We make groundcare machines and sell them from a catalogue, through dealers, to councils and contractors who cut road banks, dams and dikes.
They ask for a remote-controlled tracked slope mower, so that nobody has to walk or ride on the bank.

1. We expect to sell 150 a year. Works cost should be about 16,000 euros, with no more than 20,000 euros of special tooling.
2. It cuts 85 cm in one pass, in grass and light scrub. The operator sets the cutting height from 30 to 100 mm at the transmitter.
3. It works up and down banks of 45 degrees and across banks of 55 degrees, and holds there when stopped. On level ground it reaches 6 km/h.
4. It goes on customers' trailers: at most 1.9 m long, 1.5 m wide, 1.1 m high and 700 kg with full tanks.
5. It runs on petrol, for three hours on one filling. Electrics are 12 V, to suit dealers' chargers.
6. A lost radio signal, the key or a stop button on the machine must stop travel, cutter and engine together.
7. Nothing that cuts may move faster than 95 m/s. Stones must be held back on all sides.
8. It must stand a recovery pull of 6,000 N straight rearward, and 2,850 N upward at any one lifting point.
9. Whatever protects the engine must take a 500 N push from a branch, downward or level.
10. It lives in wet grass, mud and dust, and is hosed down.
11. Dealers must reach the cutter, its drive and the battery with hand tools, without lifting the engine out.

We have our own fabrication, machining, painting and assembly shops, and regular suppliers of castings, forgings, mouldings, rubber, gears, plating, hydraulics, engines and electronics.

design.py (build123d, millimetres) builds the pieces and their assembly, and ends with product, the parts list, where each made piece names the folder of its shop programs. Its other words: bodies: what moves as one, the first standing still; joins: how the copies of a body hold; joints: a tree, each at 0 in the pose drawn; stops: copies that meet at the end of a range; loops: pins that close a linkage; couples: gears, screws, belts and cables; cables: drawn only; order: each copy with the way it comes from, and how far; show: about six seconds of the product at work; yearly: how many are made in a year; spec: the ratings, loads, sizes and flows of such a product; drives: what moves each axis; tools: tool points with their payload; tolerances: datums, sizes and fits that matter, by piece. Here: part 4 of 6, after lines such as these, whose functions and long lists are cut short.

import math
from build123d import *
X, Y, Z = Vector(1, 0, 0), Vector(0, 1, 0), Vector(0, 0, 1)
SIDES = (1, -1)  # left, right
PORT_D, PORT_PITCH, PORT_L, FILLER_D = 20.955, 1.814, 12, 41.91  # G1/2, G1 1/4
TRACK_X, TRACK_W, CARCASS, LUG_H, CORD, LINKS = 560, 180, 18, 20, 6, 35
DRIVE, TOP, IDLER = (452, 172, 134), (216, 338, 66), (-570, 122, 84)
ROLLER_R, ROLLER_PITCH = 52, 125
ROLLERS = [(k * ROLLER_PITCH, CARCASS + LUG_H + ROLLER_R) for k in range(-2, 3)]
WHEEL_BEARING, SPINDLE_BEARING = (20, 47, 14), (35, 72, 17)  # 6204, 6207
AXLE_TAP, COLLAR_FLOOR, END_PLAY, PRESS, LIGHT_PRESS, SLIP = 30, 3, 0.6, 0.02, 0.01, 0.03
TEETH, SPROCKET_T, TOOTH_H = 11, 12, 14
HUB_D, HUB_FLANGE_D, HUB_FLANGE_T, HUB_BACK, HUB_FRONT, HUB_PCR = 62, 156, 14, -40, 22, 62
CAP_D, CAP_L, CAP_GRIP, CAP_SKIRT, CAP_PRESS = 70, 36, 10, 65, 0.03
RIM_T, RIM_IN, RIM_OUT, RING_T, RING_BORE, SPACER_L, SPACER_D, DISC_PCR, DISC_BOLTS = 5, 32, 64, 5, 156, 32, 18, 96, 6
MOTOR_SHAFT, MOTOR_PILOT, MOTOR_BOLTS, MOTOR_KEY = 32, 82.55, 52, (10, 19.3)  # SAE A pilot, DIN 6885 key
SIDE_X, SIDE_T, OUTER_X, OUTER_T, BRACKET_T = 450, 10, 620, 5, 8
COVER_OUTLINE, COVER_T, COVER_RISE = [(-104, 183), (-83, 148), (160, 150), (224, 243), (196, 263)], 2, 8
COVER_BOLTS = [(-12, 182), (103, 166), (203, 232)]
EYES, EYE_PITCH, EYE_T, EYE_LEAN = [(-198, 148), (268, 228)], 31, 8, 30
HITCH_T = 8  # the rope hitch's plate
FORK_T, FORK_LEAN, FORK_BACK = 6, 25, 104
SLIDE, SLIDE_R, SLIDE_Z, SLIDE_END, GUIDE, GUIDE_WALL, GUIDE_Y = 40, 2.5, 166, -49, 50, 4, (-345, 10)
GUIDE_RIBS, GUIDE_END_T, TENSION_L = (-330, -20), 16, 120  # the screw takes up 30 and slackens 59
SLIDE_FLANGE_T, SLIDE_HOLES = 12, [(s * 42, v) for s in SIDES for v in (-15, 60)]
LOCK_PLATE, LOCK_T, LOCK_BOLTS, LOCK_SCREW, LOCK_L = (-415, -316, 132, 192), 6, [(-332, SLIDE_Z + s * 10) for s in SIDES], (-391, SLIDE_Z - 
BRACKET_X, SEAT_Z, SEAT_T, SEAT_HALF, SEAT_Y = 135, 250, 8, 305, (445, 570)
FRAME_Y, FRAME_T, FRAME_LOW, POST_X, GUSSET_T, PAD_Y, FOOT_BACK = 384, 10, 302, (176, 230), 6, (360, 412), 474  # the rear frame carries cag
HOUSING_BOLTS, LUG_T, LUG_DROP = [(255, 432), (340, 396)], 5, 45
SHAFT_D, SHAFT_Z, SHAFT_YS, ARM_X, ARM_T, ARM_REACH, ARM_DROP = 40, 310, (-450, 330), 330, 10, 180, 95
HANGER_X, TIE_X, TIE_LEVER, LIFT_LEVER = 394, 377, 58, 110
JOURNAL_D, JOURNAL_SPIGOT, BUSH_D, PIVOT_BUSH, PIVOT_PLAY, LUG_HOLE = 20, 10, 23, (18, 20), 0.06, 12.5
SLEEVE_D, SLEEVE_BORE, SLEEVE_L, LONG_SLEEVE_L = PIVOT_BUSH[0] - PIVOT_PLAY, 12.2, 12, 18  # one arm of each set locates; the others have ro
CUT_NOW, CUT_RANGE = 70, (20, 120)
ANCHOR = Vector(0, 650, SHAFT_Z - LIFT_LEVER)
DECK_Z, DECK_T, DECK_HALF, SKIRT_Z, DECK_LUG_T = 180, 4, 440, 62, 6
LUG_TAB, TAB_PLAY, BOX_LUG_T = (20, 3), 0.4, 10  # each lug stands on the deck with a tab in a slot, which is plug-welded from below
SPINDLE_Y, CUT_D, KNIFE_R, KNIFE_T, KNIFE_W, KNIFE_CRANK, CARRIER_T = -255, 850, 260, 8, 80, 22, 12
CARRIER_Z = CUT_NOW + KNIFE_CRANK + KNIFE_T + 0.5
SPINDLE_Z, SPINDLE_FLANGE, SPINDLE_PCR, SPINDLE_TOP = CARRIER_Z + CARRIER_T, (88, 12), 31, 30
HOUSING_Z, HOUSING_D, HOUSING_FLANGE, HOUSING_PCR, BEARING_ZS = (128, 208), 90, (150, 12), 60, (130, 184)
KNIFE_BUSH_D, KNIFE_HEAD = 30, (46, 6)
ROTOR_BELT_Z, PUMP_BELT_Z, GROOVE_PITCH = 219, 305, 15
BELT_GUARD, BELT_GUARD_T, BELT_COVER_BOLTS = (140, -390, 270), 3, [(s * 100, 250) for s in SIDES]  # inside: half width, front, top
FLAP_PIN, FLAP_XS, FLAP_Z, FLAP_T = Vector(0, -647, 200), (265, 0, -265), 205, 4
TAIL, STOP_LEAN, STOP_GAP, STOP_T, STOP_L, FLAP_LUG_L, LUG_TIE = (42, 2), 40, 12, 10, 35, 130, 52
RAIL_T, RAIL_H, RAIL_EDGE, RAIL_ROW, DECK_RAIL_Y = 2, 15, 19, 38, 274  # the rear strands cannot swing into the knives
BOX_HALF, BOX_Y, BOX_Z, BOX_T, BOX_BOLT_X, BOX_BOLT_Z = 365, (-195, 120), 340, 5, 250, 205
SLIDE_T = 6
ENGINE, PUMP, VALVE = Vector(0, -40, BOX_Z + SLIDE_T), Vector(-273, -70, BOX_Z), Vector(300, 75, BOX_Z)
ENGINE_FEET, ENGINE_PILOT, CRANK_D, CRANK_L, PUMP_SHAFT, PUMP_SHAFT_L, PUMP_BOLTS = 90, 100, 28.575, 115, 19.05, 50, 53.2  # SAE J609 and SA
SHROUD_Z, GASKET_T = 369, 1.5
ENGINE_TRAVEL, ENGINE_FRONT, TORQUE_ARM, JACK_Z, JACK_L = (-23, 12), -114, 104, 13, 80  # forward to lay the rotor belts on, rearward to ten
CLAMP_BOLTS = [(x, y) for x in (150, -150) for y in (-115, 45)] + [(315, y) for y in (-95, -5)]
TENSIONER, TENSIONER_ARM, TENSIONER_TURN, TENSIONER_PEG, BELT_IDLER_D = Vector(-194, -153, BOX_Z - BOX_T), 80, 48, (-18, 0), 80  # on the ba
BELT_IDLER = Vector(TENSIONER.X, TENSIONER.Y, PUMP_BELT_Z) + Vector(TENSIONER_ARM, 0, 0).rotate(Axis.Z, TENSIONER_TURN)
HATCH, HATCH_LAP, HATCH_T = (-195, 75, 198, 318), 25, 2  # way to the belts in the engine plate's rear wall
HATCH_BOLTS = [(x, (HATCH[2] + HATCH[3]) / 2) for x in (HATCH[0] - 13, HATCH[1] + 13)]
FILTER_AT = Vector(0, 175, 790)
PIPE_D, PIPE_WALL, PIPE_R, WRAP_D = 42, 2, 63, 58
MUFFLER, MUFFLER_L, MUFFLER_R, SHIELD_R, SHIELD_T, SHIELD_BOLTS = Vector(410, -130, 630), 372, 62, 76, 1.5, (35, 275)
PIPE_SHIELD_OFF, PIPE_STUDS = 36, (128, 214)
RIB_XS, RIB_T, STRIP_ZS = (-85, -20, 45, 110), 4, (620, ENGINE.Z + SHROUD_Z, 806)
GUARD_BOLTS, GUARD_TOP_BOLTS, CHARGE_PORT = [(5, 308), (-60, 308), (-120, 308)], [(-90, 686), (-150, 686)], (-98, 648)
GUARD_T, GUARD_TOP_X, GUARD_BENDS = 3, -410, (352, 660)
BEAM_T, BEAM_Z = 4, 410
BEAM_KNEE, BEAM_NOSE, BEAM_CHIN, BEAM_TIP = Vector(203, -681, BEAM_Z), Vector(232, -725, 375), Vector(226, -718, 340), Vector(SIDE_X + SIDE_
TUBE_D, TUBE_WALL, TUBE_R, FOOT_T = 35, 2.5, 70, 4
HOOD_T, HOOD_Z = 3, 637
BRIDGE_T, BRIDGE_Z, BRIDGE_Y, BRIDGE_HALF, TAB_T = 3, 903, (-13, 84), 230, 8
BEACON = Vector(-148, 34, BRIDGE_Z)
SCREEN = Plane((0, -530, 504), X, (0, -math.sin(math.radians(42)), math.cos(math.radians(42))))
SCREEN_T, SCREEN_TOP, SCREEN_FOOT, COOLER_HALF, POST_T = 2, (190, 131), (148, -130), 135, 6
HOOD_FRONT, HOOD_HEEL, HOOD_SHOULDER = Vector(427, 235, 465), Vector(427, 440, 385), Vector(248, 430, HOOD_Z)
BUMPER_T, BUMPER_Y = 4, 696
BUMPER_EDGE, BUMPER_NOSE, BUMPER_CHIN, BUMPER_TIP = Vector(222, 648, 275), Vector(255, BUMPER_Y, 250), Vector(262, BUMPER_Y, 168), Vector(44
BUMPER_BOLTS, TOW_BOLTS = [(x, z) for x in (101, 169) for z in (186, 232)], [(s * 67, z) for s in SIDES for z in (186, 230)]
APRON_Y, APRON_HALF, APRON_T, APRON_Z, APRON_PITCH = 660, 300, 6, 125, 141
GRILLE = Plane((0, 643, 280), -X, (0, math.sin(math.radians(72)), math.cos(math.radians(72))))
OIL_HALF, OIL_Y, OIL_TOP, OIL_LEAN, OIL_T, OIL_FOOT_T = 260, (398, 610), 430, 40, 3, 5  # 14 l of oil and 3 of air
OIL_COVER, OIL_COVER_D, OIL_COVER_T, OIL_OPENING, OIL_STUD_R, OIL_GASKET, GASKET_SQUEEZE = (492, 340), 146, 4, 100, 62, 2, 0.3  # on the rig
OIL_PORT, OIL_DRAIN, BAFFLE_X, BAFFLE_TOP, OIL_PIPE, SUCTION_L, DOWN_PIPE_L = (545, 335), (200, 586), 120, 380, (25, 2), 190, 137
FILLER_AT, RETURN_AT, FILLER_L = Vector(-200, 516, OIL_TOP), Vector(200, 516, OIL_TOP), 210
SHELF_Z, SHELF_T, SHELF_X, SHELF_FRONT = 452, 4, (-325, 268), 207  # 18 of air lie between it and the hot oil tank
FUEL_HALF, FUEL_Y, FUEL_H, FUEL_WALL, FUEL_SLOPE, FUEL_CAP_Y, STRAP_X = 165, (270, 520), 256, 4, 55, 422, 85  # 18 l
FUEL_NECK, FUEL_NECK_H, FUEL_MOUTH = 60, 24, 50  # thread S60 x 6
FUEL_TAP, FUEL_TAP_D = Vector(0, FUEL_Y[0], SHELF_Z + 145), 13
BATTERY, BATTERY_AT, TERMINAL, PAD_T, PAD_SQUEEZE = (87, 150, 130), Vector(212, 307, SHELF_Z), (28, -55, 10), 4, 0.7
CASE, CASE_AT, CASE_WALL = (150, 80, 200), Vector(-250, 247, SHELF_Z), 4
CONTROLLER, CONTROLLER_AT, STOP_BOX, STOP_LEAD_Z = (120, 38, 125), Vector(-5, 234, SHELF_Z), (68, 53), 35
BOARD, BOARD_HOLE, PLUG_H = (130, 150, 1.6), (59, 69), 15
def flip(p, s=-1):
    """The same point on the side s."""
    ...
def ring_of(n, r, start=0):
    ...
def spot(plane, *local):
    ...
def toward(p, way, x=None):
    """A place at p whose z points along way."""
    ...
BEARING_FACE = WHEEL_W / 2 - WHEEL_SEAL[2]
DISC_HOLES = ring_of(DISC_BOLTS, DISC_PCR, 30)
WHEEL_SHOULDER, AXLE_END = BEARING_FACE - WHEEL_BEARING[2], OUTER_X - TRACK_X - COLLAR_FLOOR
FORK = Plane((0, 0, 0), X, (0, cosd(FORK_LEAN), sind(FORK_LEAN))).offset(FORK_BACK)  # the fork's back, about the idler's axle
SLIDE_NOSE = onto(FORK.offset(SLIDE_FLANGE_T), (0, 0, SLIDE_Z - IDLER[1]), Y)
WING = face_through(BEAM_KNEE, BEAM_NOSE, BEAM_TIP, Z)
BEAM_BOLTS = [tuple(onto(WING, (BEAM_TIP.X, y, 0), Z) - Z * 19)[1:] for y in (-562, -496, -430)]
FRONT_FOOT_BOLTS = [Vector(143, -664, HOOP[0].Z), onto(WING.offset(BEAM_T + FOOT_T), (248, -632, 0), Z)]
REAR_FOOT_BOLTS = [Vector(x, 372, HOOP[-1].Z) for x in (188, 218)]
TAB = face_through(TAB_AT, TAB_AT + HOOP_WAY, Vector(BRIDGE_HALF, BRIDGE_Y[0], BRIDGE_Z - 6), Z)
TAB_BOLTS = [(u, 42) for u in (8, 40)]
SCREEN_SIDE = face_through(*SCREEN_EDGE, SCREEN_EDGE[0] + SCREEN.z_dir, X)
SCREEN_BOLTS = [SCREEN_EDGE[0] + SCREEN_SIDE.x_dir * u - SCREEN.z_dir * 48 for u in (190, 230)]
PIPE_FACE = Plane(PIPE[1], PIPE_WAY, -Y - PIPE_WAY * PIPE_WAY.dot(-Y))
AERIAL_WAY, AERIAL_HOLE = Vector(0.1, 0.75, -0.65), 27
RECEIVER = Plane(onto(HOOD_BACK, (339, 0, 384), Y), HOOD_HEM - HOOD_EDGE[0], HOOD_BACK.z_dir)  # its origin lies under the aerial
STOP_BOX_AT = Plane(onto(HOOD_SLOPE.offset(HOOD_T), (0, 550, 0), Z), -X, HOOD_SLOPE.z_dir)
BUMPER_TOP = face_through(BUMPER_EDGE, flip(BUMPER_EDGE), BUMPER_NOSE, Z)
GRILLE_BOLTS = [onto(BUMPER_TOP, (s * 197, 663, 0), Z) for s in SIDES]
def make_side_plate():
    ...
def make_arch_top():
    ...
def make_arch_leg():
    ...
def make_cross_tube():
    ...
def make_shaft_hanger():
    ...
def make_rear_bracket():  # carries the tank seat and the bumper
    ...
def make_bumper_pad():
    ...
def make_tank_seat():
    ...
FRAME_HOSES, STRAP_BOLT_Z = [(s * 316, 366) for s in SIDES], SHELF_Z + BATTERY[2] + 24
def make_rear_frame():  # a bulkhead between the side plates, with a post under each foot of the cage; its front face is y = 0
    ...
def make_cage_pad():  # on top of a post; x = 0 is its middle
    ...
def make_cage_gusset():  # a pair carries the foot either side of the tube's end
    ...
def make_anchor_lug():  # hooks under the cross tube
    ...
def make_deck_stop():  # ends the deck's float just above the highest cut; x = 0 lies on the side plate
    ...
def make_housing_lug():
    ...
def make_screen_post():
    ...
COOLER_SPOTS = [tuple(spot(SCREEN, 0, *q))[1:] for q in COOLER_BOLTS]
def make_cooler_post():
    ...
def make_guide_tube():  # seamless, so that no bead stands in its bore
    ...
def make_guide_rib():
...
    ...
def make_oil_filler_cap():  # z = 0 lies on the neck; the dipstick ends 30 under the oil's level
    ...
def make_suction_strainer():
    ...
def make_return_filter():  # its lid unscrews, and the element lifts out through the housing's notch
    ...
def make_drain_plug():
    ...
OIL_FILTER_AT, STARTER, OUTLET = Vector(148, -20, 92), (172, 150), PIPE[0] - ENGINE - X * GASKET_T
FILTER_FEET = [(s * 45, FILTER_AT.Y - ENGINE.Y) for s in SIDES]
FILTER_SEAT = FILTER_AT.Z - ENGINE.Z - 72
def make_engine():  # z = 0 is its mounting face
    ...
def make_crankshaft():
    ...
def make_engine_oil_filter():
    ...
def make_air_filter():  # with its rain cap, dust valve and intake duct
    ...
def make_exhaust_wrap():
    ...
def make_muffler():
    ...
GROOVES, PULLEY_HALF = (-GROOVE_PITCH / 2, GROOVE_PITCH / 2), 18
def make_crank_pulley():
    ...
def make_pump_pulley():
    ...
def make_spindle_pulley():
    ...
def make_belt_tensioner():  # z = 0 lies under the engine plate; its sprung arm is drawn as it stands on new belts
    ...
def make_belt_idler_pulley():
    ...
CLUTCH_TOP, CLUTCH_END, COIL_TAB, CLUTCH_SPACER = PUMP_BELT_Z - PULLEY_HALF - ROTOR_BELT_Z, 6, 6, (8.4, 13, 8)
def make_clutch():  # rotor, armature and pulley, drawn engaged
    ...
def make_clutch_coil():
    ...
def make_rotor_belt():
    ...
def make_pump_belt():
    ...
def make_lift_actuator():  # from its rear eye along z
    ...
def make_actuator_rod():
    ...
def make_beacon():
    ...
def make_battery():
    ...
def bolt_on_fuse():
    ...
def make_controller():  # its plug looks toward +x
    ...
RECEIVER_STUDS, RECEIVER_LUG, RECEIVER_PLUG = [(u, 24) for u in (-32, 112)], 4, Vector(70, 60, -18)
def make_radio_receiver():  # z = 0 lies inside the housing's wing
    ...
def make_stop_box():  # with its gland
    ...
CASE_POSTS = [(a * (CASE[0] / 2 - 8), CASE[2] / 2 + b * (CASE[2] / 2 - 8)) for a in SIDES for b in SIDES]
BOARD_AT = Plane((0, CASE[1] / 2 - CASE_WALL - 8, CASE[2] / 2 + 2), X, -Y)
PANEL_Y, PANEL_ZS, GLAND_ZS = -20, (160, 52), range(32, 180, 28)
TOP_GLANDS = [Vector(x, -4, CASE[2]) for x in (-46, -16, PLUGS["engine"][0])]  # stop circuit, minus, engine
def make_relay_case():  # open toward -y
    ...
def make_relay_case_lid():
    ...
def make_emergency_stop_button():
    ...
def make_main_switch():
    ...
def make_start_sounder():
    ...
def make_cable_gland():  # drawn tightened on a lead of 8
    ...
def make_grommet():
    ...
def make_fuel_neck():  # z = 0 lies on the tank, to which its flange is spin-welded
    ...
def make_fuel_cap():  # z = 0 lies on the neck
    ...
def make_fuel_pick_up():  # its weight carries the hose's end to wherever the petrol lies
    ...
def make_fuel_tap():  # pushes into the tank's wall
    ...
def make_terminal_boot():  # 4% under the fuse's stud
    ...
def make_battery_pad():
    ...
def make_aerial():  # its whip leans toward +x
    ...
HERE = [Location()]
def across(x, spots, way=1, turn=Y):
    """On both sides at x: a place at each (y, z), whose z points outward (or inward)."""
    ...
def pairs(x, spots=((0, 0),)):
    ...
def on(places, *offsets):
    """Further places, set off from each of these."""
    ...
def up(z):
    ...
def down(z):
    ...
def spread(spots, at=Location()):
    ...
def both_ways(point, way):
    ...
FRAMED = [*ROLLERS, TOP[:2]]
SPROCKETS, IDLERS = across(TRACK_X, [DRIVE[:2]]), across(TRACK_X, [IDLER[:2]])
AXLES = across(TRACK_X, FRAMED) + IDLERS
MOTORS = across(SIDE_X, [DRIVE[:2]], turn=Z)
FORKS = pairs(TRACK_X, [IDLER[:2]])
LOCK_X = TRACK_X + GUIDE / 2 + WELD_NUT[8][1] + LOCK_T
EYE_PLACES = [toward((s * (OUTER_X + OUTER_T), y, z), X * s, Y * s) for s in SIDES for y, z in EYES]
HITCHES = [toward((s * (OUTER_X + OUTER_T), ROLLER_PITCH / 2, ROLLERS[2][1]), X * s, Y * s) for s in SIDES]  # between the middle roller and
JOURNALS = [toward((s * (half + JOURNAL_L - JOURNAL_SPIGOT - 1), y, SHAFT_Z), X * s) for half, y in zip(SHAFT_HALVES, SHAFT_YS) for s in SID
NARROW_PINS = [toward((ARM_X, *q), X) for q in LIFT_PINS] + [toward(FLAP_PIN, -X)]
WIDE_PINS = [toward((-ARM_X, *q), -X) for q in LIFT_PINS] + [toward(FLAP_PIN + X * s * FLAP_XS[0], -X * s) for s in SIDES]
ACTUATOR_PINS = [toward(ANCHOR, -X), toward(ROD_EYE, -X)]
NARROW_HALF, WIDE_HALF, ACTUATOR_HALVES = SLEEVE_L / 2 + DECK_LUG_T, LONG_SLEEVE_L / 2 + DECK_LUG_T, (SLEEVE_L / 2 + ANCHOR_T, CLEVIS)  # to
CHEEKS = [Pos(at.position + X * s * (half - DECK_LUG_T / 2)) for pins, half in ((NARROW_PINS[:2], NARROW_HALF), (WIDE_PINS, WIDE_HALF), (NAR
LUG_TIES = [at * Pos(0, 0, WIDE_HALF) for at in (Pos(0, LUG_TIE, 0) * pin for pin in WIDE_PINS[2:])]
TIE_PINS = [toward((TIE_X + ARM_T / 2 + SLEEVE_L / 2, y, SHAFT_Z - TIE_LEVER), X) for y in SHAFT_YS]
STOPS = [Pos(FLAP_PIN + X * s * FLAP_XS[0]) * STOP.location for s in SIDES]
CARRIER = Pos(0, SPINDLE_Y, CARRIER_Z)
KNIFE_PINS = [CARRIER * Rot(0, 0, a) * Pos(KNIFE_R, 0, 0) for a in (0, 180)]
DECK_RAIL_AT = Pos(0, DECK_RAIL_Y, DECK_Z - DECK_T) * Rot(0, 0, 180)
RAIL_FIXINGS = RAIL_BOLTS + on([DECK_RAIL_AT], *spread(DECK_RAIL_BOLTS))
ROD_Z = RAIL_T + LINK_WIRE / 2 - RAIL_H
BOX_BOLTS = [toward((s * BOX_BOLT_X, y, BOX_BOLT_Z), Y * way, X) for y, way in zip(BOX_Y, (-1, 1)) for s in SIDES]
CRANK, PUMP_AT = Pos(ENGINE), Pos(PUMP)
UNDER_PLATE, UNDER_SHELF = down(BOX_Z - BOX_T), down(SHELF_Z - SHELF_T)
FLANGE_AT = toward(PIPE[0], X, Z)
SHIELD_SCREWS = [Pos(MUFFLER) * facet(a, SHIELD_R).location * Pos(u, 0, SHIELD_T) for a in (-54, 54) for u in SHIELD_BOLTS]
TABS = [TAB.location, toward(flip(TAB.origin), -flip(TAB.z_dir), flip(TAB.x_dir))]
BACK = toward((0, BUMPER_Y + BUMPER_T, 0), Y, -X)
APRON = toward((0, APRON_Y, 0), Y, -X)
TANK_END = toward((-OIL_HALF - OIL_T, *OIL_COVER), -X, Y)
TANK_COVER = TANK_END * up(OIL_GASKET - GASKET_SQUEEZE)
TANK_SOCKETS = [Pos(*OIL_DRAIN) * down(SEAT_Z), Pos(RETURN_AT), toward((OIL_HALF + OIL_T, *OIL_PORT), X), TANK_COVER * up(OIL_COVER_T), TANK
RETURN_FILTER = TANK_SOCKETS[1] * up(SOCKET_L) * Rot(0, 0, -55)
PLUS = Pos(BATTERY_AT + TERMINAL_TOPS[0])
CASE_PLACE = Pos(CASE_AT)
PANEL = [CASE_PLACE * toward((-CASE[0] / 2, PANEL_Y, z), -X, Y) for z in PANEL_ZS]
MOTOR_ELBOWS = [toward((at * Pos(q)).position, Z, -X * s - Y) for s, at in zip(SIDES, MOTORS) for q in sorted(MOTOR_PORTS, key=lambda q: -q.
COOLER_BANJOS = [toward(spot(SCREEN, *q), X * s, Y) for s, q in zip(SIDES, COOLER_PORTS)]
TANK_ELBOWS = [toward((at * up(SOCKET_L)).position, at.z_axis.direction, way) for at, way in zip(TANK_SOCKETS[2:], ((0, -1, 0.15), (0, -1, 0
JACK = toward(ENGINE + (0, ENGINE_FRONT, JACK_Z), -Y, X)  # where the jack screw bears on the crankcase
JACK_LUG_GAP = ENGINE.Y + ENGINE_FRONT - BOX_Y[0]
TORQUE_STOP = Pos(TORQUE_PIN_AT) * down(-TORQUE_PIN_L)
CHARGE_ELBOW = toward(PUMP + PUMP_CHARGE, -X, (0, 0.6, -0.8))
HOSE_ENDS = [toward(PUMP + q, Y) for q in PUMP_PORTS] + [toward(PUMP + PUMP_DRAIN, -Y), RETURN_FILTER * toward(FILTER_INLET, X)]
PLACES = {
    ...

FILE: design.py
    "Screen post": [SCREEN_SIDE.offset(-SCREEN_T).location, toward(flip(SCREEN_SIDE.offset(-SCREEN_T - POST_T).origin), -flip(SCREEN_SIDE.z_dir), flip(SCREEN_SIDE.x_dir))],
    "Cooler post": pairs(COOLER_HALF + 2.5),
    "Guide tube": on(pairs(TRACK_X, [(GUIDE_Y[0], SLIDE_Z)]), Rot(0, 0, 90)),
    "Guide rib": [Pos(s * (SIDE_X + SIDE_T), y, SLIDE_Z) * Rot(0, 0, 90 - 90 * s) for s in SIDES for y in GUIDE_RIBS],
    "Guide web": [Pos(s * (SIDE_X + SIDE_T), sum(GUIDE_RIBS) / 2, SLIDE_Z) * Rot(0, 0, 90 - 90 * s) for s in SIDES],
    "Guide end": on(pairs(TRACK_X, [(GUIDE_Y[1], SLIDE_Z)]), Rot(0, 0, 90)),
    "Tension screw": on(pairs(TRACK_X, [(SLIDE_END + TENSION_L, SLIDE_Z)]), Rot(-90, 0, 0)),
    "Tension nut": on(pairs(TRACK_X, [(GUIDE_Y[1] + GUIDE_END_T, SLIDE_Z)]), Rot(-90, 0, 0)),
    "Idler slide": on(FORKS, Pos(SLIDE_NOSE) * Rot(0, 0, 90)),
    "Slide flange": on(FORKS, FORK.location),
    "Idler fork": FORKS,
    "Lock plate": pairs(LOCK_X - LOCK_T / 2),
    "Lock screw": across(TRACK_X + SLIDE / 2 + LOCK_L, [LOCK_SCREW]),
    "Lock screw nut": across(LOCK_X, [LOCK_SCREW]),
    "Guide weld nut": across(TRACK_X + GUIDE / 2, LOCK_BOLTS),
    "Roller": across(TRACK_X, ROLLERS),
    "Top roller": across(TRACK_X, [TOP[:2]]),
    "Idler": IDLERS,
    "Roller axle": AXLES[:-2],
    "Idler axle": IDLERS,
    "Axle collar": on(AXLES, up(BEARING_FACE + END_PLAY)),

    "Wheel bearing inner": on(AXLES, up(-BEARING_FACE), up(WHEEL_SHOULDER)),
    "Wheel seal": on(AXLES, down(-BEARING_FACE), up(BEARING_FACE)),
    "Left outer plate": [Pos(OUTER_X + OUTER_T, 0, 0)],
    "Right outer plate": [Pos(-OUTER_X - OUTER_T, 0, 0)],
    "Left side cover": [Pos(OUTER_X + OUTER_T, 0, 0)],
    "Right side cover": [Pos(-OUTER_X - OUTER_T, 0, 0)],
    "Cover spacer": across(OUTER_X + OUTER_T, COVER_BOLTS),
    "Lifting eye": EYE_PLACES,
    "Hitch plate": HITCHES,
    "Hitch eye": on(HITCHES, up(HITCH_T)),
    "Track motor": MOTORS,
    "Motor shaft": across(SIDE_X, [DRIVE[:2]]),
    "Sprocket hub": SPROCKETS,
    "Sprocket": SPROCKETS,
    "Hub cap": on(SPROCKETS, up(HUB_FRONT - CAP_GRIP)),
    "Disc spacer": on(SPROCKETS, *spread(DISC_HOLES, up(SPROCKET_T / 2)), *spread(DISC_HOLES, down(-SPROCKET_T / 2))),
    "Support ring": on(SPROCKETS, up(SPROCKET_T / 2 + SPACER_L), down(-SPROCKET_T / 2 - SPACER_L)),
    "Support rim": on(SPROCKETS, up(RIM_IN), down(-RIM_IN)),
    "Rubber track": pairs(TRACK_X),
    "Front shaft": [toward((0, SHAFT_YS[0], SHAFT_Z), X)],
    "Rear shaft": [toward((0, SHAFT_YS[1], SHAFT_Z), X)],
    "Lift arm": [Pos(s * ARM_X, y, SHAFT_Z) for y in SHAFT_YS for s in SIDES],
    "Tie lever": [Pos(TIE_X, y, SHAFT_Z) for y in SHAFT_YS],
    "Lift lever": [Pos(0, SHAFT_YS[1], SHAFT_Z)],
    "Tie rod": [Pos(TIE_PINS[0].position)],
    "Shaft journal": JOURNALS,
    "Shaft bush": on(JOURNALS, down(-1)),
    "Pivot sleeve": on(NARROW_PINS + ACTUATOR_PINS + TIE_PINS, up(-SLEEVE_L / 2)),
    "Long pivot sleeve": on(WIDE_PINS, up(-LONG_SLEEVE_L / 2)),
    "Pivot bush": on(NARROW_PINS + WIDE_PINS + TIE_PINS, up(-ARM_T / 2)),
    "Lift actuator": [toward(ANCHOR, -Y, X)],
    "Actuator rod": [toward(ANCHOR, -Y, X)],
    "Deck top": [up(DECK_Z)],
    "Left skirt": HERE,
    "Right skirt": HERE,
    "Lift lug": CHEEKS[:8],
    "Flap lug": CHEEKS[8:],
    "Lug spacer": on(LUG_TIES, down(-DECK_LUG_T)),
    "Deck rib": [Pos(0, FLAP_PIN.Y + FLAP_LUG_L + DECK_LUG_T / 2, DECK_Z)],
    "Stop block": on(STOPS, up(STOP_GAP)),
    "Stop screw": on(STOPS, up(STOP_L)),
    "Stop nut": on(STOPS, up(STOP_GAP + STOP_T)),
    "Box lug": [Pos((at * up(-BOX_T - BOX_LUG_T / 2)).position) for at in BOX_BOLTS],
    "Belt cover": HERE,
    "Belt guard": HERE,
    "Spindle housing": [Pos(0, SPINDLE_Y, DECK_Z)],
    "Spindle": [Pos(0, SPINDLE_Y, SPINDLE_Z)],
    "Spindle bearing inner": [Pos(0, SPINDLE_Y, z) for z in BEARING_ZS],
    "Spindle circlip": [Pos(0, SPINDLE_Y, BEARING_TOPS[1] + 0.05)],
    "Bearing spacer": [Pos(0, SPINDLE_Y, BEARING_TOPS[0])],
    "Spindle key": [Pos(SPINDLE_TOP / 2 - 4, SPINDLE_Y, SPINDLE_Z + SPINDLE_KEY_Z)],
    "Spindle pulley": [Pos(0, SPINDLE_Y, ROTOR_BELT_Z)],
    "Knife carrier": [CARRIER],
    "Wrap cup": [CARRIER * up(CARRIER_T) * Rot(0, -90, 0)],
    "Knife": on(KNIFE_PINS, up(CUT_NOW - CARRIER_Z)),
    "Knife bush": KNIFE_PINS,
    "Flap plate": [up(FLAP_Z)],
    "Flap arm": [Pos(FLAP_PIN + X * x) for x in FLAP_XS],
    "Front rail": [RAIL_AT],
    "Wing rail": WING_RAIL_AT,
    "Side rail": SIDE_RAIL_AT,
    "Deck rail": [DECK_RAIL_AT],
    "Long chain rod": [RAIL_AT * Pos(0, RAIL_EDGE, ROD_Z), DECK_RAIL_AT * Pos(0, RAIL_EDGE, ROD_Z)],
    "Inner chain rod": [RAIL_AT * Pos(0, RAIL_EDGE + RAIL_ROW, ROD_Z)],
    "Wing chain rod": on(WING_RAIL_AT, Pos(0, RAIL_EDGE, ROD_Z)),
    "Short chain rod": on(WING_RAIL_AT, Pos(0, RAIL_EDGE + RAIL_ROW, ROD_Z)),
    "Side chain rod": on(SIDE_RAIL_AT, Pos(0, RAIL_EDGE, ROD_Z)),
    "Flap chain": on([RAIL_AT], *spread(strands(FRONT_RAIL[1]), up(ROD_Z))) + on(WING_RAIL_AT, *spread(strands(WING_RAIL[1]), up(ROD_Z))) + on(SIDE_RAIL_AT, *spread(SIDE_STRANDS, up(ROD_Z))),
    "Deck chain": on([DECK_RAIL_AT], *spread(DECK_STRANDS, up(ROD_Z))),
    "Engine plate": HERE,
    "Belt hatch": [toward((0, BOX_Y[1] + HATCH_T, 0), -Y, X)],
    "Torque pin": [Pos(TORQUE_PIN_AT) * Rot(0, 90, 0)],
    "Clutch spacer": [TORQUE_STOP],
    "Jack lug": [JACK * up(JACK_LUG_GAP)],
    "Jack screw": [JACK * up(JACK_L)],
    "Jack nut": [JACK * up(JACK_LUG_GAP + 10)],
    "Belt tensioner": [Pos(TENSIONER)],
    "Belt idler pulley": [Pos(BELT_IDLER)],
    "Engine slide": [CRANK * up(-SLIDE_T)],
    "Clamp weld nut": spread(CLAMP_BOLTS, UNDER_PLATE),
    "Engine": [CRANK],
    "Crankshaft": [CRANK],
    "Engine oil filter": [toward(ENGINE + OIL_FILTER_AT, X)],
    "Air filter": [Pos(FILTER_AT)],
    "Crank pulley": [Pos(0, ENGINE.Y, PUMP_BELT_Z)],
    "Clutch": [Pos(0, ENGINE.Y, ROTOR_BELT_Z)],
    "Clutch coil": [Pos(0, ENGINE.Y, ROTOR_BELT_Z)],
    "Rotor belt": [up(ROTOR_BELT_Z + z) for z in GROOVES],
    "Pump belt": [up(PUMP_BELT_Z + z) for z in GROOVES],
    "Tandem pump": [PUMP_AT],
    "Pump shaft": [PUMP_AT],
    "Pump pulley": [Pos(PUMP.X, PUMP.Y, PUMP_BELT_Z)],
    "Brake valve": [Pos(VALVE)],
    "End washer": on(SPROCKETS, up(HUB_FRONT)) + [Pos(0, SPINDLE_Y, ROTOR_BELT_Z + PULLEY_HALF), Pos(0, ENGINE.Y, 0) * down(ROTOR_BELT_Z + CLUTCH_END)],
    "Pump washer": [Pos(PUMP.X, PUMP.Y, 0) * down(PUMP_BELT_Z - PULLEY_HALF)],
    "Exhaust pipe": HERE,
    "Exhaust flange": [FLANGE_AT],
    "Exhaust gasket": [FLANGE_AT * up(-GASKET_T)],
    "Exhaust wrap": HERE,
    "Shield standoff": [PIPE_FACE.location * Pos(u, 0, PIPE_D / 2) for u in PIPE_STUDS],
    "Pipe shield": [PIPE_FACE.location],
    "Muffler": [Pos(MUFFLER)],
    "Muffler shield": [Pos(MUFFLER)],
    "Muffler arm": HERE,
    "Tall rib": [Pos(x, 0, 0) for x in RIB_XS[:3]],
    "Short rib": [Pos(RIB_XS[3], 0, 0)],
    "Low strip": [Pos(0, STRIP_FRONTS[0], STRIP_ZS[0])],
    "Guard bow": [up(STRIP_ZS[1])],
    "Top strip": [Pos(0, STRIP_FRONTS[2], STRIP_ZS[2])],
    "Pump guard": HERE,
    "Beam centre": HERE,
    "Left beam wing": HERE,
    "Right beam wing": HERE,
    "Left front foot": HERE,
    "Right front foot": HERE,
    "Left rear foot": HERE,
    "Right rear foot": HERE,
    "Left hoop": HERE,
    "Right hoop": HERE,
    "Rear hoop": HERE,
    "Bridge tab": TABS,
    "Top bridge": HERE,
    "Beacon": [Pos(BEACON)],
    "Beacon lens": [Pos(BEACON + Z * 16)],
    "Front screen": [SCREEN.location],
    "Screen mesh": [SCREEN.location * up(-SCREEN_T - 1)],
    "Oil cooler": [SCREEN.location],
    "Housing centre": HERE,
    "Left housing wing": HERE,
    "Right housing wing": HERE,
    "Wing stud": on([RECEIVER.location], *spread(RECEIVER_STUDS, down(0))),
    "Aerial": [toward(RECEIVER.origin, RECEIVER.z_dir, RECEIVER.z_dir.cross(AERIAL_WAY).cross(RECEIVER.z_dir))],
    "Stop box": [STOP_BOX_AT.location],
    "Bumper centre": HERE,
    "Left bumper wing": HERE,
    "Right bumper wing": HERE,
    "Tow plate": [BACK],
    "Tow eye": [Pos(0, BUMPER_Y + BUMPER_T + 8, 208)],
    "Flap hanger": HERE,
    "Rear flap": [APRON],
    "Clamp strip": [APRON * up(APRON_T)],
    "Rear grille": HERE,
    "Grille mesh": [GRILLE.location * up(-3)],
    "Oil tank shell": HERE,
    "Left tank end": pairs(OIL_HALF + OIL_T / 2)[:1],
    "Right tank end": pairs(OIL_HALF + OIL_T / 2)[1:],
    "Oil tank lid": HERE,
    "Tank baffle": [Pos(BAFFLE_X, 0, 0)],
    "Tank foot": [Pos(s * (OIL_HALF + OIL_T), sum(SEAT_Y) / 2, SEAT_Z) * Rot(0, 0, 90 - 90 * s) for s in SIDES],
    "Tank stud": on([TANK_END], *spread(ring_of(6, OIL_STUD_R))),
    "Cover gasket": [TANK_END * up(-GASKET_SQUEEZE / 2)],
    "Tank cover": [TANK_COVER],
    "Shelf": HERE,
    "Tank socket": TANK_SOCKETS,
    "Suction pipe": [Pos(TANK_COVER.position)],
    "Suction strainer": [TANK_SOCKETS[4] * up(SOCKET_L)],
    "Down pipe": [Pos(RETURN_AT - Z * OIL_T) * Rot(0, 90, 0)],
    "Drain plug": [TANK_SOCKETS[0] * up(SOCKET_L)],
    "Filler neck": [Pos(FILLER_AT)],
    "Oil filler cap": [Pos(FILLER_AT + Z * FILLER_L)],
    "Return filter": [RETURN_FILTER],
    "Weld stud": spread(STUDS, up(SHELF_Z - SHELF_T)),
    "Shelf weld nut": spread([STRAP_BOLT], UNDER_SHELF),
    "Shelf stop": pairs(FUEL_HALF + BRACKET_T / 2, [(440, SHELF_Z)]) + [Pos(BATTERY_AT + (s * (BATTERY[0] + BRACKET_T) / 2, v, 0)) for s, v in ((1, 20), (-1, -57))],
    "Fuel tank": [Pos(0, FUEL_MID, SHELF_Z)],
    "Fuel neck": [Pos(0, FUEL_CAP_Y, SHELF_Z + FUEL_H)],
    "Fuel cap": [Pos(0, FUEL_CAP_Y, SHELF_Z + FUEL_H + FUEL_NECK_H)],
    "Fuel tap": [toward(FUEL_TAP, -Y, X)],
    "Fuel pick-up": [Pos(0, FUEL_CAP_Y, SHELF_Z + FUEL_WALL)],
    "Tank strap": pairs(STRAP_X, [(FUEL_MID, SHELF_Z)]),
    "Battery": [Pos(BATTERY_AT)],
    "Terminal fuse": [PLUS],
    "Terminal boot": [PLUS],
    "Battery pad": [Pos(BATTERY_AT + Z * (BATTERY[2] - PAD_SQUEEZE))],
    "Battery strap": [Pos(BATTERY_AT.X, 0, 0)],
    "Controller": [Pos(CONTROLLER_AT)],
    "Radio receiver": [RECEIVER.location],
    "Relay case": [CASE_PLACE],
    "Relay case lid": [CASE_PLACE * Pos(0, -CASE[1] / 2, 0)],
    "Relay board": [CASE_PLACE * BOARD_AT.location],
    "Main switch": PANEL[:1],
    "Supply fuse": [PANEL[0] * down(-22)],
    "Emergency stop button": [STOP_BOX_AT.location * up(STOP_BOX[1])],
    "Start sounder": PANEL[1:],
    "Cable gland": [CASE_PLACE * toward((CASE[0] / 2, PANEL_Y, z), X) for z in GLAND_ZS] + [Pos(CASE_AT + q) for q in TOP_GLANDS],
    "Hose elbow": [*MOTOR_ELBOWS, *TANK_ELBOWS, CHARGE_ELBOW],
    "Hose banjo": COOLER_BANJOS,
    "Grommet": [toward((CLUTCH_LEAD[0], BOX_Y[1], CLUTCH_LEAD[1]), Y)],
    "Journal screw with thread lock": on(JOURNALS, up(4)),
    "Inner axle screw": across(SIDE_X, FRAMED, -1),  # low heads, which the deck passes
    "Hose end": HOSE_ENDS,
    "Sprocket screw with thread lock": on(SPROCKETS, *spread(ring_of(4, HUB_PCR, 45), up(SPROCKET_T / 2))),
    "Rail screw with thread lock": on(RAIL_FIXINGS, down(-RAIL_H)),
    "Rail standoff": on(RAIL_FIXINGS, down(0)),
    "Ear standoff": on(EAR_BOLTS, up(RAIL_T - RAIL_H)),
    "Bumper screw with thread lock": on([BACK], *spread([(s * x, z) for s in SIDES for x, z in BUMPER_BOLTS])),
    "Board screw": on([CASE_PLACE * BOARD_AT.location], *spread([(a * BOARD_HOLE[0], b * BOARD_HOLE[1]) for a in SIDES for b in SIDES], up(BOARD[2]))),
    "Lid screw": [CASE_PLACE * toward((x, -CASE[1] / 2 - CASE_WALL, z), -Y) for x, z in CASE_POSTS],
}
PLACES["Wheel bearing outer"], PLACES["Spindle bearing outer"] = PLACES["Wheel bearing inner"], PLACES["Spindle bearing inner"]

DISC_HALF = SPROCKET_T / 2 + SPACER_L + RING_T
CAGE_BOLTS = both_ways(FRONT_FOOT_BOLTS[0], Z) + both_ways(FRONT_FOOT_BOLTS[1], WING.z_dir) + both_ways(REAR_FOOT_BOLTS[0], Z) + both_ways(REAR_FOOT_BOLTS[1], Z)
BOLTS = {  # flange bolts: thread, length, places
    "Outer axle bolt": (12, 25, across(OUTER_X + OUTER_T, FRAMED[:2] + FRAMED[4:])),
    "Hitch bolt": (12, 35, on(HITCHES, *(Pos(s * ROLLER_PITCH / 2, 0, HITCH_T) for s in SIDES))),  # the other two roller axles
    "Idler bolt": (12, 25, on(IDLERS, up(OUTER_X - TRACK_X + FORK_T), down(TRACK_X - OUTER_X - FORK_T))),
    "Slide bolt": (8, 16, on(FORKS, *(toward(spot(FORK, *q, -FORK_T), -FORK.z_dir) for q in SLIDE_HOLES))),
    "Ear bolt": (6, 16, on(EAR_BOLTS, up(FLAP_T))),
    "Lock plate bolt": (8, 12, across(LOCK_X, LOCK_BOLTS)),
    "Motor bolt": (12, 25, on(MOTORS, *(Pos(a * MOTOR_BOLTS, b * MOTOR_BOLTS, SIDE_T) for a in SIDES for b in SIDES))),
    "End bolt": (12, 30, on(PLACES["End washer"][:3], up(5))),
    "Crank bolt": (12, 35, on(PLACES["End washer"][3:], up(5))),
    "Pump pulley bolt": (8, 25, on(PLACES["Pump washer"], up(3))),
    "Disc bolt": (8, 100, on(SPROCKETS, *spread(DISC_HOLES, up(DISC_HALF)))),
    "Cover bolt": (8, 20, across(OUTER_X + OUTER_T + COVER_RISE, COVER_BOLTS)),
    "Eye bolt": (10, 30, on(EYE_PLACES, *(Pos(s * EYE_PITCH / 2, 0, EYE_T) for s in SIDES))),
    "Clutch bolt": (8, 20, [TORQUE_STOP * up(CLUTCH_SPACER[2])]),
    "Tensioner bolt": (10, 25, [Pos(TENSIONER + Z * BOX_T)]),
    "Hatch bolt": (8, 16, [toward((x, BOX_Y[1] + HATCH_T, z), Y) for x, z in HATCH_BOLTS]),
    "Belt cover bolt": (8, 16, [toward((x, BELT_GUARD[1] - BELT_GUARD_T - HATCH_T, z), -Y) for x, z in BELT_COVER_BOLTS]),
    "Pivot bolt": (12, 40, on(NARROW_PINS, up(NARROW_HALF))),
    "Long pivot bolt": (12, 50, on(WIDE_PINS, up(WIDE_HALF))),
    "Lug bolt": (8, 40, LUG_TIES),
    "Actuator bolt": (12, 50, [at * up(half) for at, half in zip(ACTUATOR_PINS, ACTUATOR_HALVES)]),
    "Tie bolt": (12, 40, on(TIE_PINS, up(SLEEVE_L / 2))),
    "Spindle housing bolt": (10, 16, [Pos(x, SPINDLE_Y + y) * down(DECK_Z - DECK_T) for x, y in ring_of(6, HOUSING_PCR)]),
    "Carrier bolt": (12, 25, on([CARRIER], *spread(ring_of(4, SPINDLE_PCR, 45), down(0)))),
    "Knife bolt": (12, 50, on(KNIFE_PINS, down(-KNIFE_BUSH_L - KNIFE_HEAD[1]))),
    "Engine plate bolt": (10, 16, BOX_BOLTS),
    "Engine bolt": (10, 25, on([CRANK], *spread(ENGINE_BOLTS, down(-SLIDE_T)))),
    "Engine clamp bolt": (10, 20, spread(CLAMP_BOLTS, up(ENGINE.Z))),
    "Pump bolt": (10, 35, spread([(PUMP.X, PUMP.Y + s * PUMP_BOLTS) for s in SIDES], UNDER_PLATE)),
    "Valve bolt": (8, 20, spread([(VALVE.X + s * 22, VALVE.Y) for s in SIDES], UNDER_PLATE)),
    "Air filter bolt": (8, 20, on([CRANK], *spread(FILTER_FEET, down(FILTER_SEAT - 6)))),
    "Exhaust bolt": (8, 20, on([FLANGE_AT], *spread(ring_of(2, 34), up(8)))),
    "Muffler bolt": (8, 16, [toward((ENGINE_PAD + MUFFLER_ARM_T, *q), X) for q in ARM_BOLTS[0]] + spread(ARM_BOLTS[1], down(ARM_Z - MUFFLER_ARM_T))),
    "Shield bolt": (6, 12, SHIELD_SCREWS + [PIPE_FACE.location * Pos(u, 0, PIPE_SHIELD_OFF + SHIELD_T) for u in PIPE_STUDS]),
    "Brush guard bolt": (6, 16, spread(BRUSH_BOLTS, up(STRIP_ZS[1] + RIB_T))),
    "Pump guard bolt": (8, 16, [toward((x - GUARD_T, *q), -X) for x, spots in ((-BOX_HALF, GUARD_BOLTS), (GUARD_TOP_X, GUARD_TOP_BOLTS)) for q in spots]),
    "Beam bolt": (8, 16, across(BEAM_TIP.X + BEAM_T, BEAM_BOLTS)),
    "Cage bolt": (8, 16, CAGE_BOLTS),
    "Bridge bolt": (8, 12, [at for q in TAB_BOLTS for at in both_ways(spot(TAB, *q, TAB_T / 2 + BRIDGE_T), TAB.z_dir)]),
    "Beacon bolt": (6, 16, spread([(BEACON.X + s * 35, BEACON.Y) for s in SIDES], down(BRIDGE_Z - BRIDGE_T))),
    "Cooler bolt": (8, 16, across(COOLER_HALF + 5, COOLER_SPOTS)),
    "Screen bolt": (6, 10, [toward(flip(q, s), flip(SCREEN_SIDE.z_dir, s)) for s in SIDES for q in SCREEN_BOLTS]),
    "Housing bolt": (8, 16, across(HOOD_FRONT.X + HOOD_T, HOUSING_BOLTS)),
    "Tow bolt": (10, 25, on([BACK], *spread(TOW_BOLTS, up(8)))),
    "Hanger bolt": (8, 20, spread(HANGER_BOLTS, down(BUMPER_CHIN.Z - BUMPER_T - 4))),
    "Rear flap bolt": (8, 25, on([APRON], *spread(APRON_BOLTS, up(APRON_T + 3)))),
    "Grille bolt": (8, 20, [toward(q + BUMPER_TOP.z_dir * BUMPER_T, BUMPER_TOP.z_dir) for q in GRILLE_BOLTS]),
    "Tank bolt": (8, 12, spread(SEAT_BOLTS, up(SEAT_Z + OIL_FOOT_T))),
    "Shelf bolt": (6, 16, spread(SHELF_BOLTS, UNDER_SHELF)),
    "Strap bolt": (6, 12, [Pos(*STRAP_BOLT, SHELF_Z + STRAP_T), toward((BATTERY_AT.X, FRAME_Y - STRAP_T, STRAP_BOLT_Z), -Y)]),
    "Stop box bolt": (6, 12, on([STOP_BOX_AT.location], *spread(STOP_BOX_BOLTS, down(-HOOD_T)))),
}


def behind(bolt, *grips):
    """A nut on each of these bolts, at the end of its grip."""
    return [at * down(-grips[k % len(grips)]) for k, at in enumerate(BOLTS[bolt][2])]


NUTS = {  # lock nuts: thread, places
    "Disc nut": (8, behind("Disc bolt", 2 * DISC_HALF)),
    "Eye nut": (10, behind("Eye bolt", EYE_T + OUTER_T)),
    "Pivot nut": (12, behind("Pivot bolt", 2 * NARROW_HALF) + behind("Long pivot bolt", 2 * WIDE_HALF) + behind("Actuator bolt", *(2 * half for half in ACTUATOR_HALVES))),
    "Lug nut": (8, behind("Lug bolt", 2 * WIDE_HALF)),
    "Knife nut": (12, behind("Knife bolt", KNIFE_BUSH_L + KNIFE_HEAD[1] + CARRIER_T + 5)),
    "Tow nut": (10, behind("Tow bolt", 8 + BUMPER_T)),
    "Grille nut": (8, behind("Grille bolt", BUMPER_T + 2)),
    "Tie nut": (12, behind("Tie bolt", SLEEVE_L + ARM_T)),
    "Pump nut": (10, behind("Pump bolt", BOX_T + 14)),
    "Hanger nut": (8, behind("Hanger bolt", BUMPER_T + 4)),
    "Rear flap nut": (8, behind("Rear flap bolt", APRON_T + 7)),
    "Strap nut": (6, spread(STUDS, up(SHELF_Z + STRAP_T))),
    "Cover nut": (6, on([TANK_COVER], *spread(ring_of(6, OIL_STUD_R), up(OIL_COVER_T)))),
    "Receiver nut": (6, on(PLACES["Wing stud"], up(RECEIVER_LUG))),
}
PLACES["Weld nut"] = behind("Cage bolt", FOOT_T + BEAM_T)[:4]
PLACES["Frame weld nut"] = behind("Cover bolt", COVER_RISE + OUTER_T) + behind("Housing bolt", HOOD_T + LUG_T)
PLACES["Plate weld nut"] = behind("Pump guard bolt", GUARD_T + BOX_T)[:len(GUARD_BOLTS)] + behind("Hatch bolt", HATCH_T + BOX_T) + behind("Belt cover bolt", HATCH_T + BELT_GUARD_T)
PLACES["Knife washer"] = on(KNIFE_PINS, up(CARRIER_T))
PLACES.update({name: row[-1] for name, row in (BOLTS | NUTS).items()})


def copies(name, part=None):
    if part is None:
        part = flange_bolt(*BOLTS[name][:2]) if name in BOLTS else lock_nut(NUTS[name][0])
    return [at * part for at in PLACES[name]]


if __name__ == "__main__":
    assembly = Compound(children=[
        *copies("Side plate", make_side_plate()),  # Side plate
        *copies("Arch top", make_arch_top()),  # Arch top
        *copies("Arch leg", make_arch_leg()),  # Arch leg
        *copies("Cross tube", make_cross_tube()),  # Cross tube
        *copies("Shaft hanger", make_shaft_hanger()),  # Shaft hanger
        *copies("Rear bracket", make_rear_bracket()),  # Rear bracket
        *copies("Bumper pad", make_bumper_pad()),  # Bumper pad
        *copies("Tank seat", make_tank_seat()),  # Tank seat

        *copies("Rear frame", make_rear_frame()),  # Rear frame
        *copies("Cage pad", make_cage_pad()),  # Cage pad
        *copies("Cage gusset", make_cage_gusset()),  # Cage gusset
        *copies("Anchor lug", make_anchor_lug()),  # Anchor lug
        *copies("Deck stop", make_deck_stop()),  # Deck stop
        *copies("Housing lug", make_housing_lug()),  # Housing lug
        *copies("Screen post", make_screen_post()),  # Screen post
        *copies("Cooler post", make_cooler_post()),  # Cooler post
        *copies("Guide tube", make_guide_tube()),  # Guide tube
        *copies("Guide rib", make_guide_rib()),  # Guide rib
        *copies("Guide web", make_guide_web()),  # Guide web
        *copies("Guide end", make_guide_end()),  # Guide end
        *copies("Tension screw", hex_bolt(16, TENSION_L, 24, 10)),  # Tension screw
        *copies("Tension nut", nut(16, 24, 14.8)),  # Tension nut
        *copies("Idler slide", make_idler_slide()),  # Idler slide
        *copies("Slide flange", make_slide_flange()),  # Slide flange
        *copies("Idler fork", make_idler_fork()),  # Idler fork
        *copies("Lock plate", make_lock_plate()),  # Lock plate
        *copies("Lock screw", hex_bolt(10, LOCK_L, 16, 6.4)),  # Lock screw
        *copies("Lock screw nut", nut(10, 16, 8.4)),  # Lock screw nut
        *copies("Guide weld nut", weld_nut(8)),  # Guide weld nut
        *copies("Roller", make_roller()),  # Roller
        *copies("Top roller", make_top_roller()),  # Top roller
        *copies("Idler", make_idler()),  # Idler
        *copies("Roller axle", make_roller_axle()),  # Roller axle
        *copies("Idler axle", make_idler_axle()),  # Idler axle
        *copies("Axle collar", make_axle_collar()),  # Axle collar
        *copies("Wheel bearing inner", bearing_rings(*WHEEL_BEARING)[0]),  # Wheel bearing inner
        *copies("Wheel seal", make_wheel_seal()),  # Wheel seal
        *copies("Left outer plate", make_left_outer_plate()),  # Left outer plate
        *copies("Right outer plate", make_right_outer_plate()),  # Right outer plate
        *copies("Left side cover", make_left_side_cover()),  # Left side cover
        *copies("Right side cover", make_right_side_cover()),  # Right side cover
        *copies("Cover spacer", plain_ring(9, 18, COVER_RISE - COVER_T)),  # Cover spacer
        *copies("Lifting eye", make_lifting_eye()),  # Lifting eye
        *copies("Hitch plate", make_hitch_plate()),  # Hitch plate
        *copies("Hitch eye", make_hitch_eye()),  # Hitch eye
        *copies("Track motor", make_track_motor()),  # Track motor
        *copies("Motor shaft", make_motor_shaft()),  # Motor shaft
        *copies("Sprocket hub", make_sprocket_hub()),  # Sprocket hub
        *copies("Sprocket", make_sprocket()),  # Sprocket
        *copies("Hub cap", make_hub_cap()),  # Hub cap
        *copies("Disc spacer", make_disc_spacer()),  # Disc spacer
        *copies("Support ring", make_support_ring()),  # Support ring
        *copies("Support rim", make_support_rim()),  # Support rim
        *copies("Rubber track", make_rubber_track()),  # Rubber track
        *copies("Front shaft", make_front_shaft()),  # Front shaft
        *copies("Rear shaft", make_rear_shaft()),  # Rear shaft
        *copies("Lift arm", make_lift_arm()),  # Lift arm
        *copies("Tie lever", make_tie_lever()),  # Tie lever
        *copies("Lift lever", make_lift_lever()),  # Lift lever
        *copies("Tie rod", make_tie_rod()),  # Tie rod
        *copies("Shaft journal", make_shaft_journal()),  # Shaft journal
        *copies("Shaft bush", plain_ring(JOURNAL_D, BUSH_D, SIDE_T)),  # Shaft bush
        *copies("Pivot sleeve", make_pivot_sleeve()),  # Pivot sleeve
        *copies("Long pivot sleeve", make_long_pivot_sleeve()),  # Long pivot sleeve
        *copies("Pivot bush", plain_ring(*PIVOT_BUSH, ARM_T)),  # Pivot bush
        *copies("Lift actuator", make_lift_actuator()),  # Lift actuator
        *copies("Actuator rod", make_actuator_rod()),  # Actuator rod
        *copies("Deck top", make_deck_top()),  # Deck top
        *copies("Left skirt", make_left_skirt()),  # Left skirt
        *copies("Right skirt", make_right_skirt()),  # Right skirt
        *copies("Lift lug", make_lift_lug()),  # Lift lug
        *copies("Flap lug", make_flap_lug()),  # Flap lug
        *copies("Lug spacer", plain_ring(8.4, 14, LONG_SLEEVE_L)),  # Lug spacer
        *copies("Deck rib", make_deck_rib()),  # Deck rib
        *copies("Stop block", make_stop_block()),  # Stop block
        *copies("Stop screw", hex_bolt(10, STOP_L, 16, 6.4)),  # Stop screw
        *copies("Stop nut", nut(10, 16, 8.4)),  # Stop nut
        *copies("Box lug", make_box_lug()),  # Box lug
        *copies("Belt cover", make_belt_cover()),  # Belt cover
        *copies("Belt guard", make_belt_guard()),  # Belt guard
        *copies("Spindle housing", make_spindle_housing()),  # Spindle housing
        *copies("Spindle", make_spindle()),  # Spindle
        *copies("Spindle bearing inner", bearing_rings(*SPINDLE_BEARING)[0]),  # Spindle bearing inner
        *copies("Spindle circlip", make_spindle_circlip()),  # Spindle circlip
        *copies("Bearing spacer", make_bearing_spacer()),  # Bearing spacer
        *copies("Spindle key", make_spindle_key()),  # Spindle key
        *copies("Spindle pulley", make_spindle_pulley()),  # Spindle pulley
        *copies("Knife carrier", make_knife_carrier()),  # Knife carrier
        *copies("Wrap cup", make_wrap_cup()),  # Wrap cup
        *copies("Knife", make_knife()),  # Knife
        *copies("Knife bush", make_knife_bush()),  # Knife bush
        *copies("Flap plate", make_flap_plate()),  # Flap plate
        *copies("Flap arm", make_flap_arm()),  # Flap arm
        *copies("Front rail", make_front_rail()),  # Front rail
        *copies("Wing rail", make_wing_rail()),  # Wing rail
        *copies("Side rail", make_side_rail()),  # Side rail
        *copies("Deck rail", make_deck_rail()),  # Deck rail
        *copies("Long chain rod", make_long_chain_rod()),  # Long chain rod
        *copies("Inner chain rod", make_inner_chain_rod()),  # Inner chain rod
        *copies("Wing chain rod", make_wing_chain_rod()),  # Wing chain rod
        *copies("Short chain rod", make_short_chain_rod()),  # Short chain rod
        *copies("Side chain rod", make_side_chain_rod()),  # Side chain rod
        *copies("Flap chain", strand(5)),  # Flap chain
        *copies("Deck chain", strand(4)),  # Deck chain
        *copies("Engine plate", make_engine_plate()),  # Engine plate
        *copies("Belt hatch", make_belt_hatch()),  # Belt hatch
        *copies("Torque pin", make_torque_pin()),  # Torque pin
        *copies("Clutch spacer", plain_ring(*CLUTCH_SPACER)),  # Clutch spacer
        *copies("Jack lug", make_jack_lug()),  # Jack lug
        *copies("Jack screw", hex_bolt(10, JACK_L, 16, 6.4)),  # Jack screw
        *copies("Jack nut", nut(10, 16, 8.4)),  # Jack nut
        *copies("Belt tensioner", make_belt_tensioner()),  # Belt tensioner
        *copies("Belt idler pulley", make_belt_idler_pulley()),  # Belt idler pulley
        *copies("Engine slide", make_engine_slide()),  # Engine slide
        *copies("Clamp weld nut", weld_nut(10)),  # Clamp weld nut
        *copies("Engine", make_engine()),  # Engine
        *copies("Crankshaft", make_crankshaft()),  # Crankshaft
        *copies("Engine oil filter", make_engine_oil_filter()),  # Engine oil filter
        *copies("Air filter", make_air_filter()),  # Air filter
        *copies("Crank pulley", make_crank_pulley()),  # Crank pulley
        *copies("Clutch", make_clutch()),  # Clutch
        *copies("Clutch coil", make_clutch_coil()),  # Clutch coil
        *copies("Rotor belt", make_rotor_belt()),  # Rotor belt
        *copies("Pump belt", make_pump_belt()),  # Pump belt
        *copies("Tandem pump", make_tandem_pump()),  # Tandem pump
        *copies("Pump shaft", make_pump_shaft()),  # Pump shaft
        *copies("Pump pulley", make_pump_pulley()),  # Pump pulley
        *copies("Brake valve", make_brake_valve()),  # Brake valve
        *copies("End washer", plain_ring(13, 44, 5)),  # End washer
        *copies("Pump washer", plain_ring(8.4, 30, 3)),  # Pump washer
        *copies("Exhaust pipe", make_exhaust_pipe()),  # Exhaust pipe
        *copies("Exhaust flange", make_exhaust_flange()),  # Exhaust flange
        *copies("Exhaust gasket", exhaust_oval(GASKET_T, PIPE_D - 2 * PIPE_WALL)),  # Exhaust gasket
        *copies("Exhaust wrap", make_exhaust_wrap()),  # Exhaust wrap
        *copies("Shield standoff", plain_ring(6, 12, PIPE_SHIELD_OFF - PIPE_D / 2)),  # Shield standoff
        *copies("Pipe shield", make_pipe_shield()),  # Pipe shield
        *copies("Muffler", make_muffler()),  # Muffler
        *copies("Muffler shield", make_muffler_shield()),  # Muffler shield
        *copies("Muffler arm", make_muffler_arm()),  # Muffler arm
        *copies("Tall rib", make_tall_rib()),  # Tall rib
        *copies("Short rib", make_short_rib()),  # Short rib
        *copies("Low strip", make_low_strip()),  # Low strip
        *copies("Guard bow", make_guard_bow()),  # Guard bow
        *copies("Top strip", make_top_strip()),  # Top strip
        *copies("Pump guard", make_pump_guard()),  # Pump guard
        *copies("Beam centre", make_beam_centre()),  # Beam centre
        *copies("Left beam wing", make_left_beam_wing()),  # Left beam wing
        *copies("Right beam wing", make_right_beam_wing()),  # Right beam wing
        *copies("Left front foot", make_left_front_foot()),  # Left front foot
        *copies("Right front foot", make_right_front_foot()),  # Right front foot
        *copies("Left rear foot", make_left_rear_foot()),  # Left rear foot
        *copies("Right rear foot", make_right_rear_foot()),  # Right rear foot
        *copies("Left hoop", make_left_hoop()),  # Left hoop
        *copies("Right hoop", make_right_hoop()),  # Right hoop
        *copies("Rear hoop", make_rear_hoop()),  # Rear hoop
        *copies("Bridge tab", make_bridge_tab()),  # Bridge tab
        *copies("Top bridge", make_top_bridge()),  # Top bridge
        *copies("Beacon", make_beacon()),  # Beacon
        *copies("Beacon lens", plain_ring(60, 90, 26)),  # Beacon lens
        *copies("Front screen", make_front_screen()),  # Front screen
        *copies("Screen mesh", make_screen_mesh()),  # Screen mesh
        *copies("Oil cooler", make_oil_cooler()),  # Oil cooler
        *copies("Housing centre", make_housing_centre()),  # Housing centre
        *copies("Left housing wing", make_left_housing_wing()),  # Left housing wing
        *copies("Right housing wing", make_right_housing_wing()),  # Right housing wing
        *copies("Wing stud", make_weld_stud()),  # Wing stud
        *copies("Bumper centre", make_bumper_centre()),  # Bumper centre
        *copies("Left bumper wing", make_left_bumper_wing()),  # Left bumper wing
        *copies("Right bumper wing", make_right_bumper_wing()),  # Right bumper wing
        *copies("Tow plate", make_tow_plate()),  # Tow plate
        *copies("Tow eye", make_tow_eye()),  # Tow eye
        *copies("Flap hanger", make_flap_hanger()),  # Flap hanger
        *copies("Rear flap", make_rear_flap()),  # Rear flap
        *copies("Clamp strip", make_clamp_strip()),  # Clamp strip
        *copies("Rear grille", make_rear_grille()),  # Rear grille
        *copies("Grille mesh", make_grille_mesh()),  # Grille mesh
        *copies("Oil tank shell", make_oil_tank_shell()),  # Oil tank shell
        *copies("Left tank end", make_left_tank_end()),  # Left tank end
        *copies("Right tank end", make_right_tank_end()),  # Right tank end
        *copies("Oil tank lid", make_oil_tank_lid()),  # Oil tank lid
        *copies("Tank baffle", make_tank_baffle()),  # Tank baffle
        *copies("Tank foot", make_tank_foot()),  # Tank foot
        *copies("Tank stud", make_weld_stud()),  # Tank stud
        *copies("Cover gasket", make_cover_gasket()),  # Cover gasket
        *copies("Tank cover", make_tank_cover()),  # Tank cover
        *copies("Suction strainer", make_suction_strainer()),  # Suction strainer
        *copies("Down pipe", make_down_pipe()),  # Down pipe
        *copies("Filler neck", make_filler_neck()),  # Filler neck
        *copies("Shelf", make_shelf()),  # Shelf
        *copies("Tank socket", plain_ring(PORT_D, 30, SOCKET_L)),  # Tank socket
        *copies("Suction pipe", make_suction_pipe()),  # Suction pipe
        *copies("Drain plug", make_drain_plug()),  # Drain plug
        *copies("Oil filler cap", make_oil_filler_cap()),  # Oil filler cap
        *copies("Return filter", make_return_filter()),  # Return filter
        *copies("Weld stud", make_weld_stud()),  # Weld stud
        *copies("Shelf weld nut", weld_nut(6)),  # Shelf weld nut
        *copies("Shelf stop", make_shelf_stop()),  # Shelf stop
        *copies("Fuel tank", make_fuel_tank()),  # Fuel tank
        *copies("Fuel neck", make_fuel_neck()),  # Fuel neck
        *copies("Fuel cap", make_fuel_cap()),  # Fuel cap
        *copies("Fuel tap", make_fuel_tap()),  # Fuel tap
        *copies("Fuel pick-up", make_fuel_pick_up()),  # Fuel pick-up
        *copies("Tank strap", make_tank_strap()),  # Tank strap
        *copies("Battery", make_battery()),  # Battery
        *copies("Terminal fuse", bolt_on_fuse()),  # Terminal fuse
        *copies("Terminal boot", make_terminal_boot()),  # Terminal boot
        *copies("Battery pad", make_battery_pad()),  # Battery pad
        *copies("Battery strap", make_battery_strap()),  # Battery strap
        *copies("Controller", make_controller()),  # Controller
        *copies("Radio receiver", make_radio_receiver()),  # Radio receiver
        *copies("Aerial", make_aerial()),  # Aerial
        *copies("Relay case", make_relay_case()),  # Relay case
        *copies("Relay case lid", make_relay_case_lid()),  # Relay case lid
        *copies("Relay board", make_relay_board()),  # Relay board
        *copies("Main switch", make_main_switch()),  # Main switch
        *copies("Supply fuse", bolt_on_fuse()),  # Supply fuse
        *copies("Stop box", make_stop_box()),  # Stop box
        *copies("Emergency stop button", make_emergency_stop_button()),  # Emergency stop button
        *copies("Start sounder", make_start_sounder()),  # Start sounder
        *copies("Cable gland", make_cable_gland()),  # Cable gland
        *copies("Hose elbow", make_hose_elbow()),  # Hose elbow
        *copies("Hose banjo", make_hose_banjo()),  # Hose banjo
        *copies("Grommet", make_grommet()),  # Grommet
        *copies("Journal screw with thread lock", cap_screw(12, 45)),  # Journal screw with thread lock
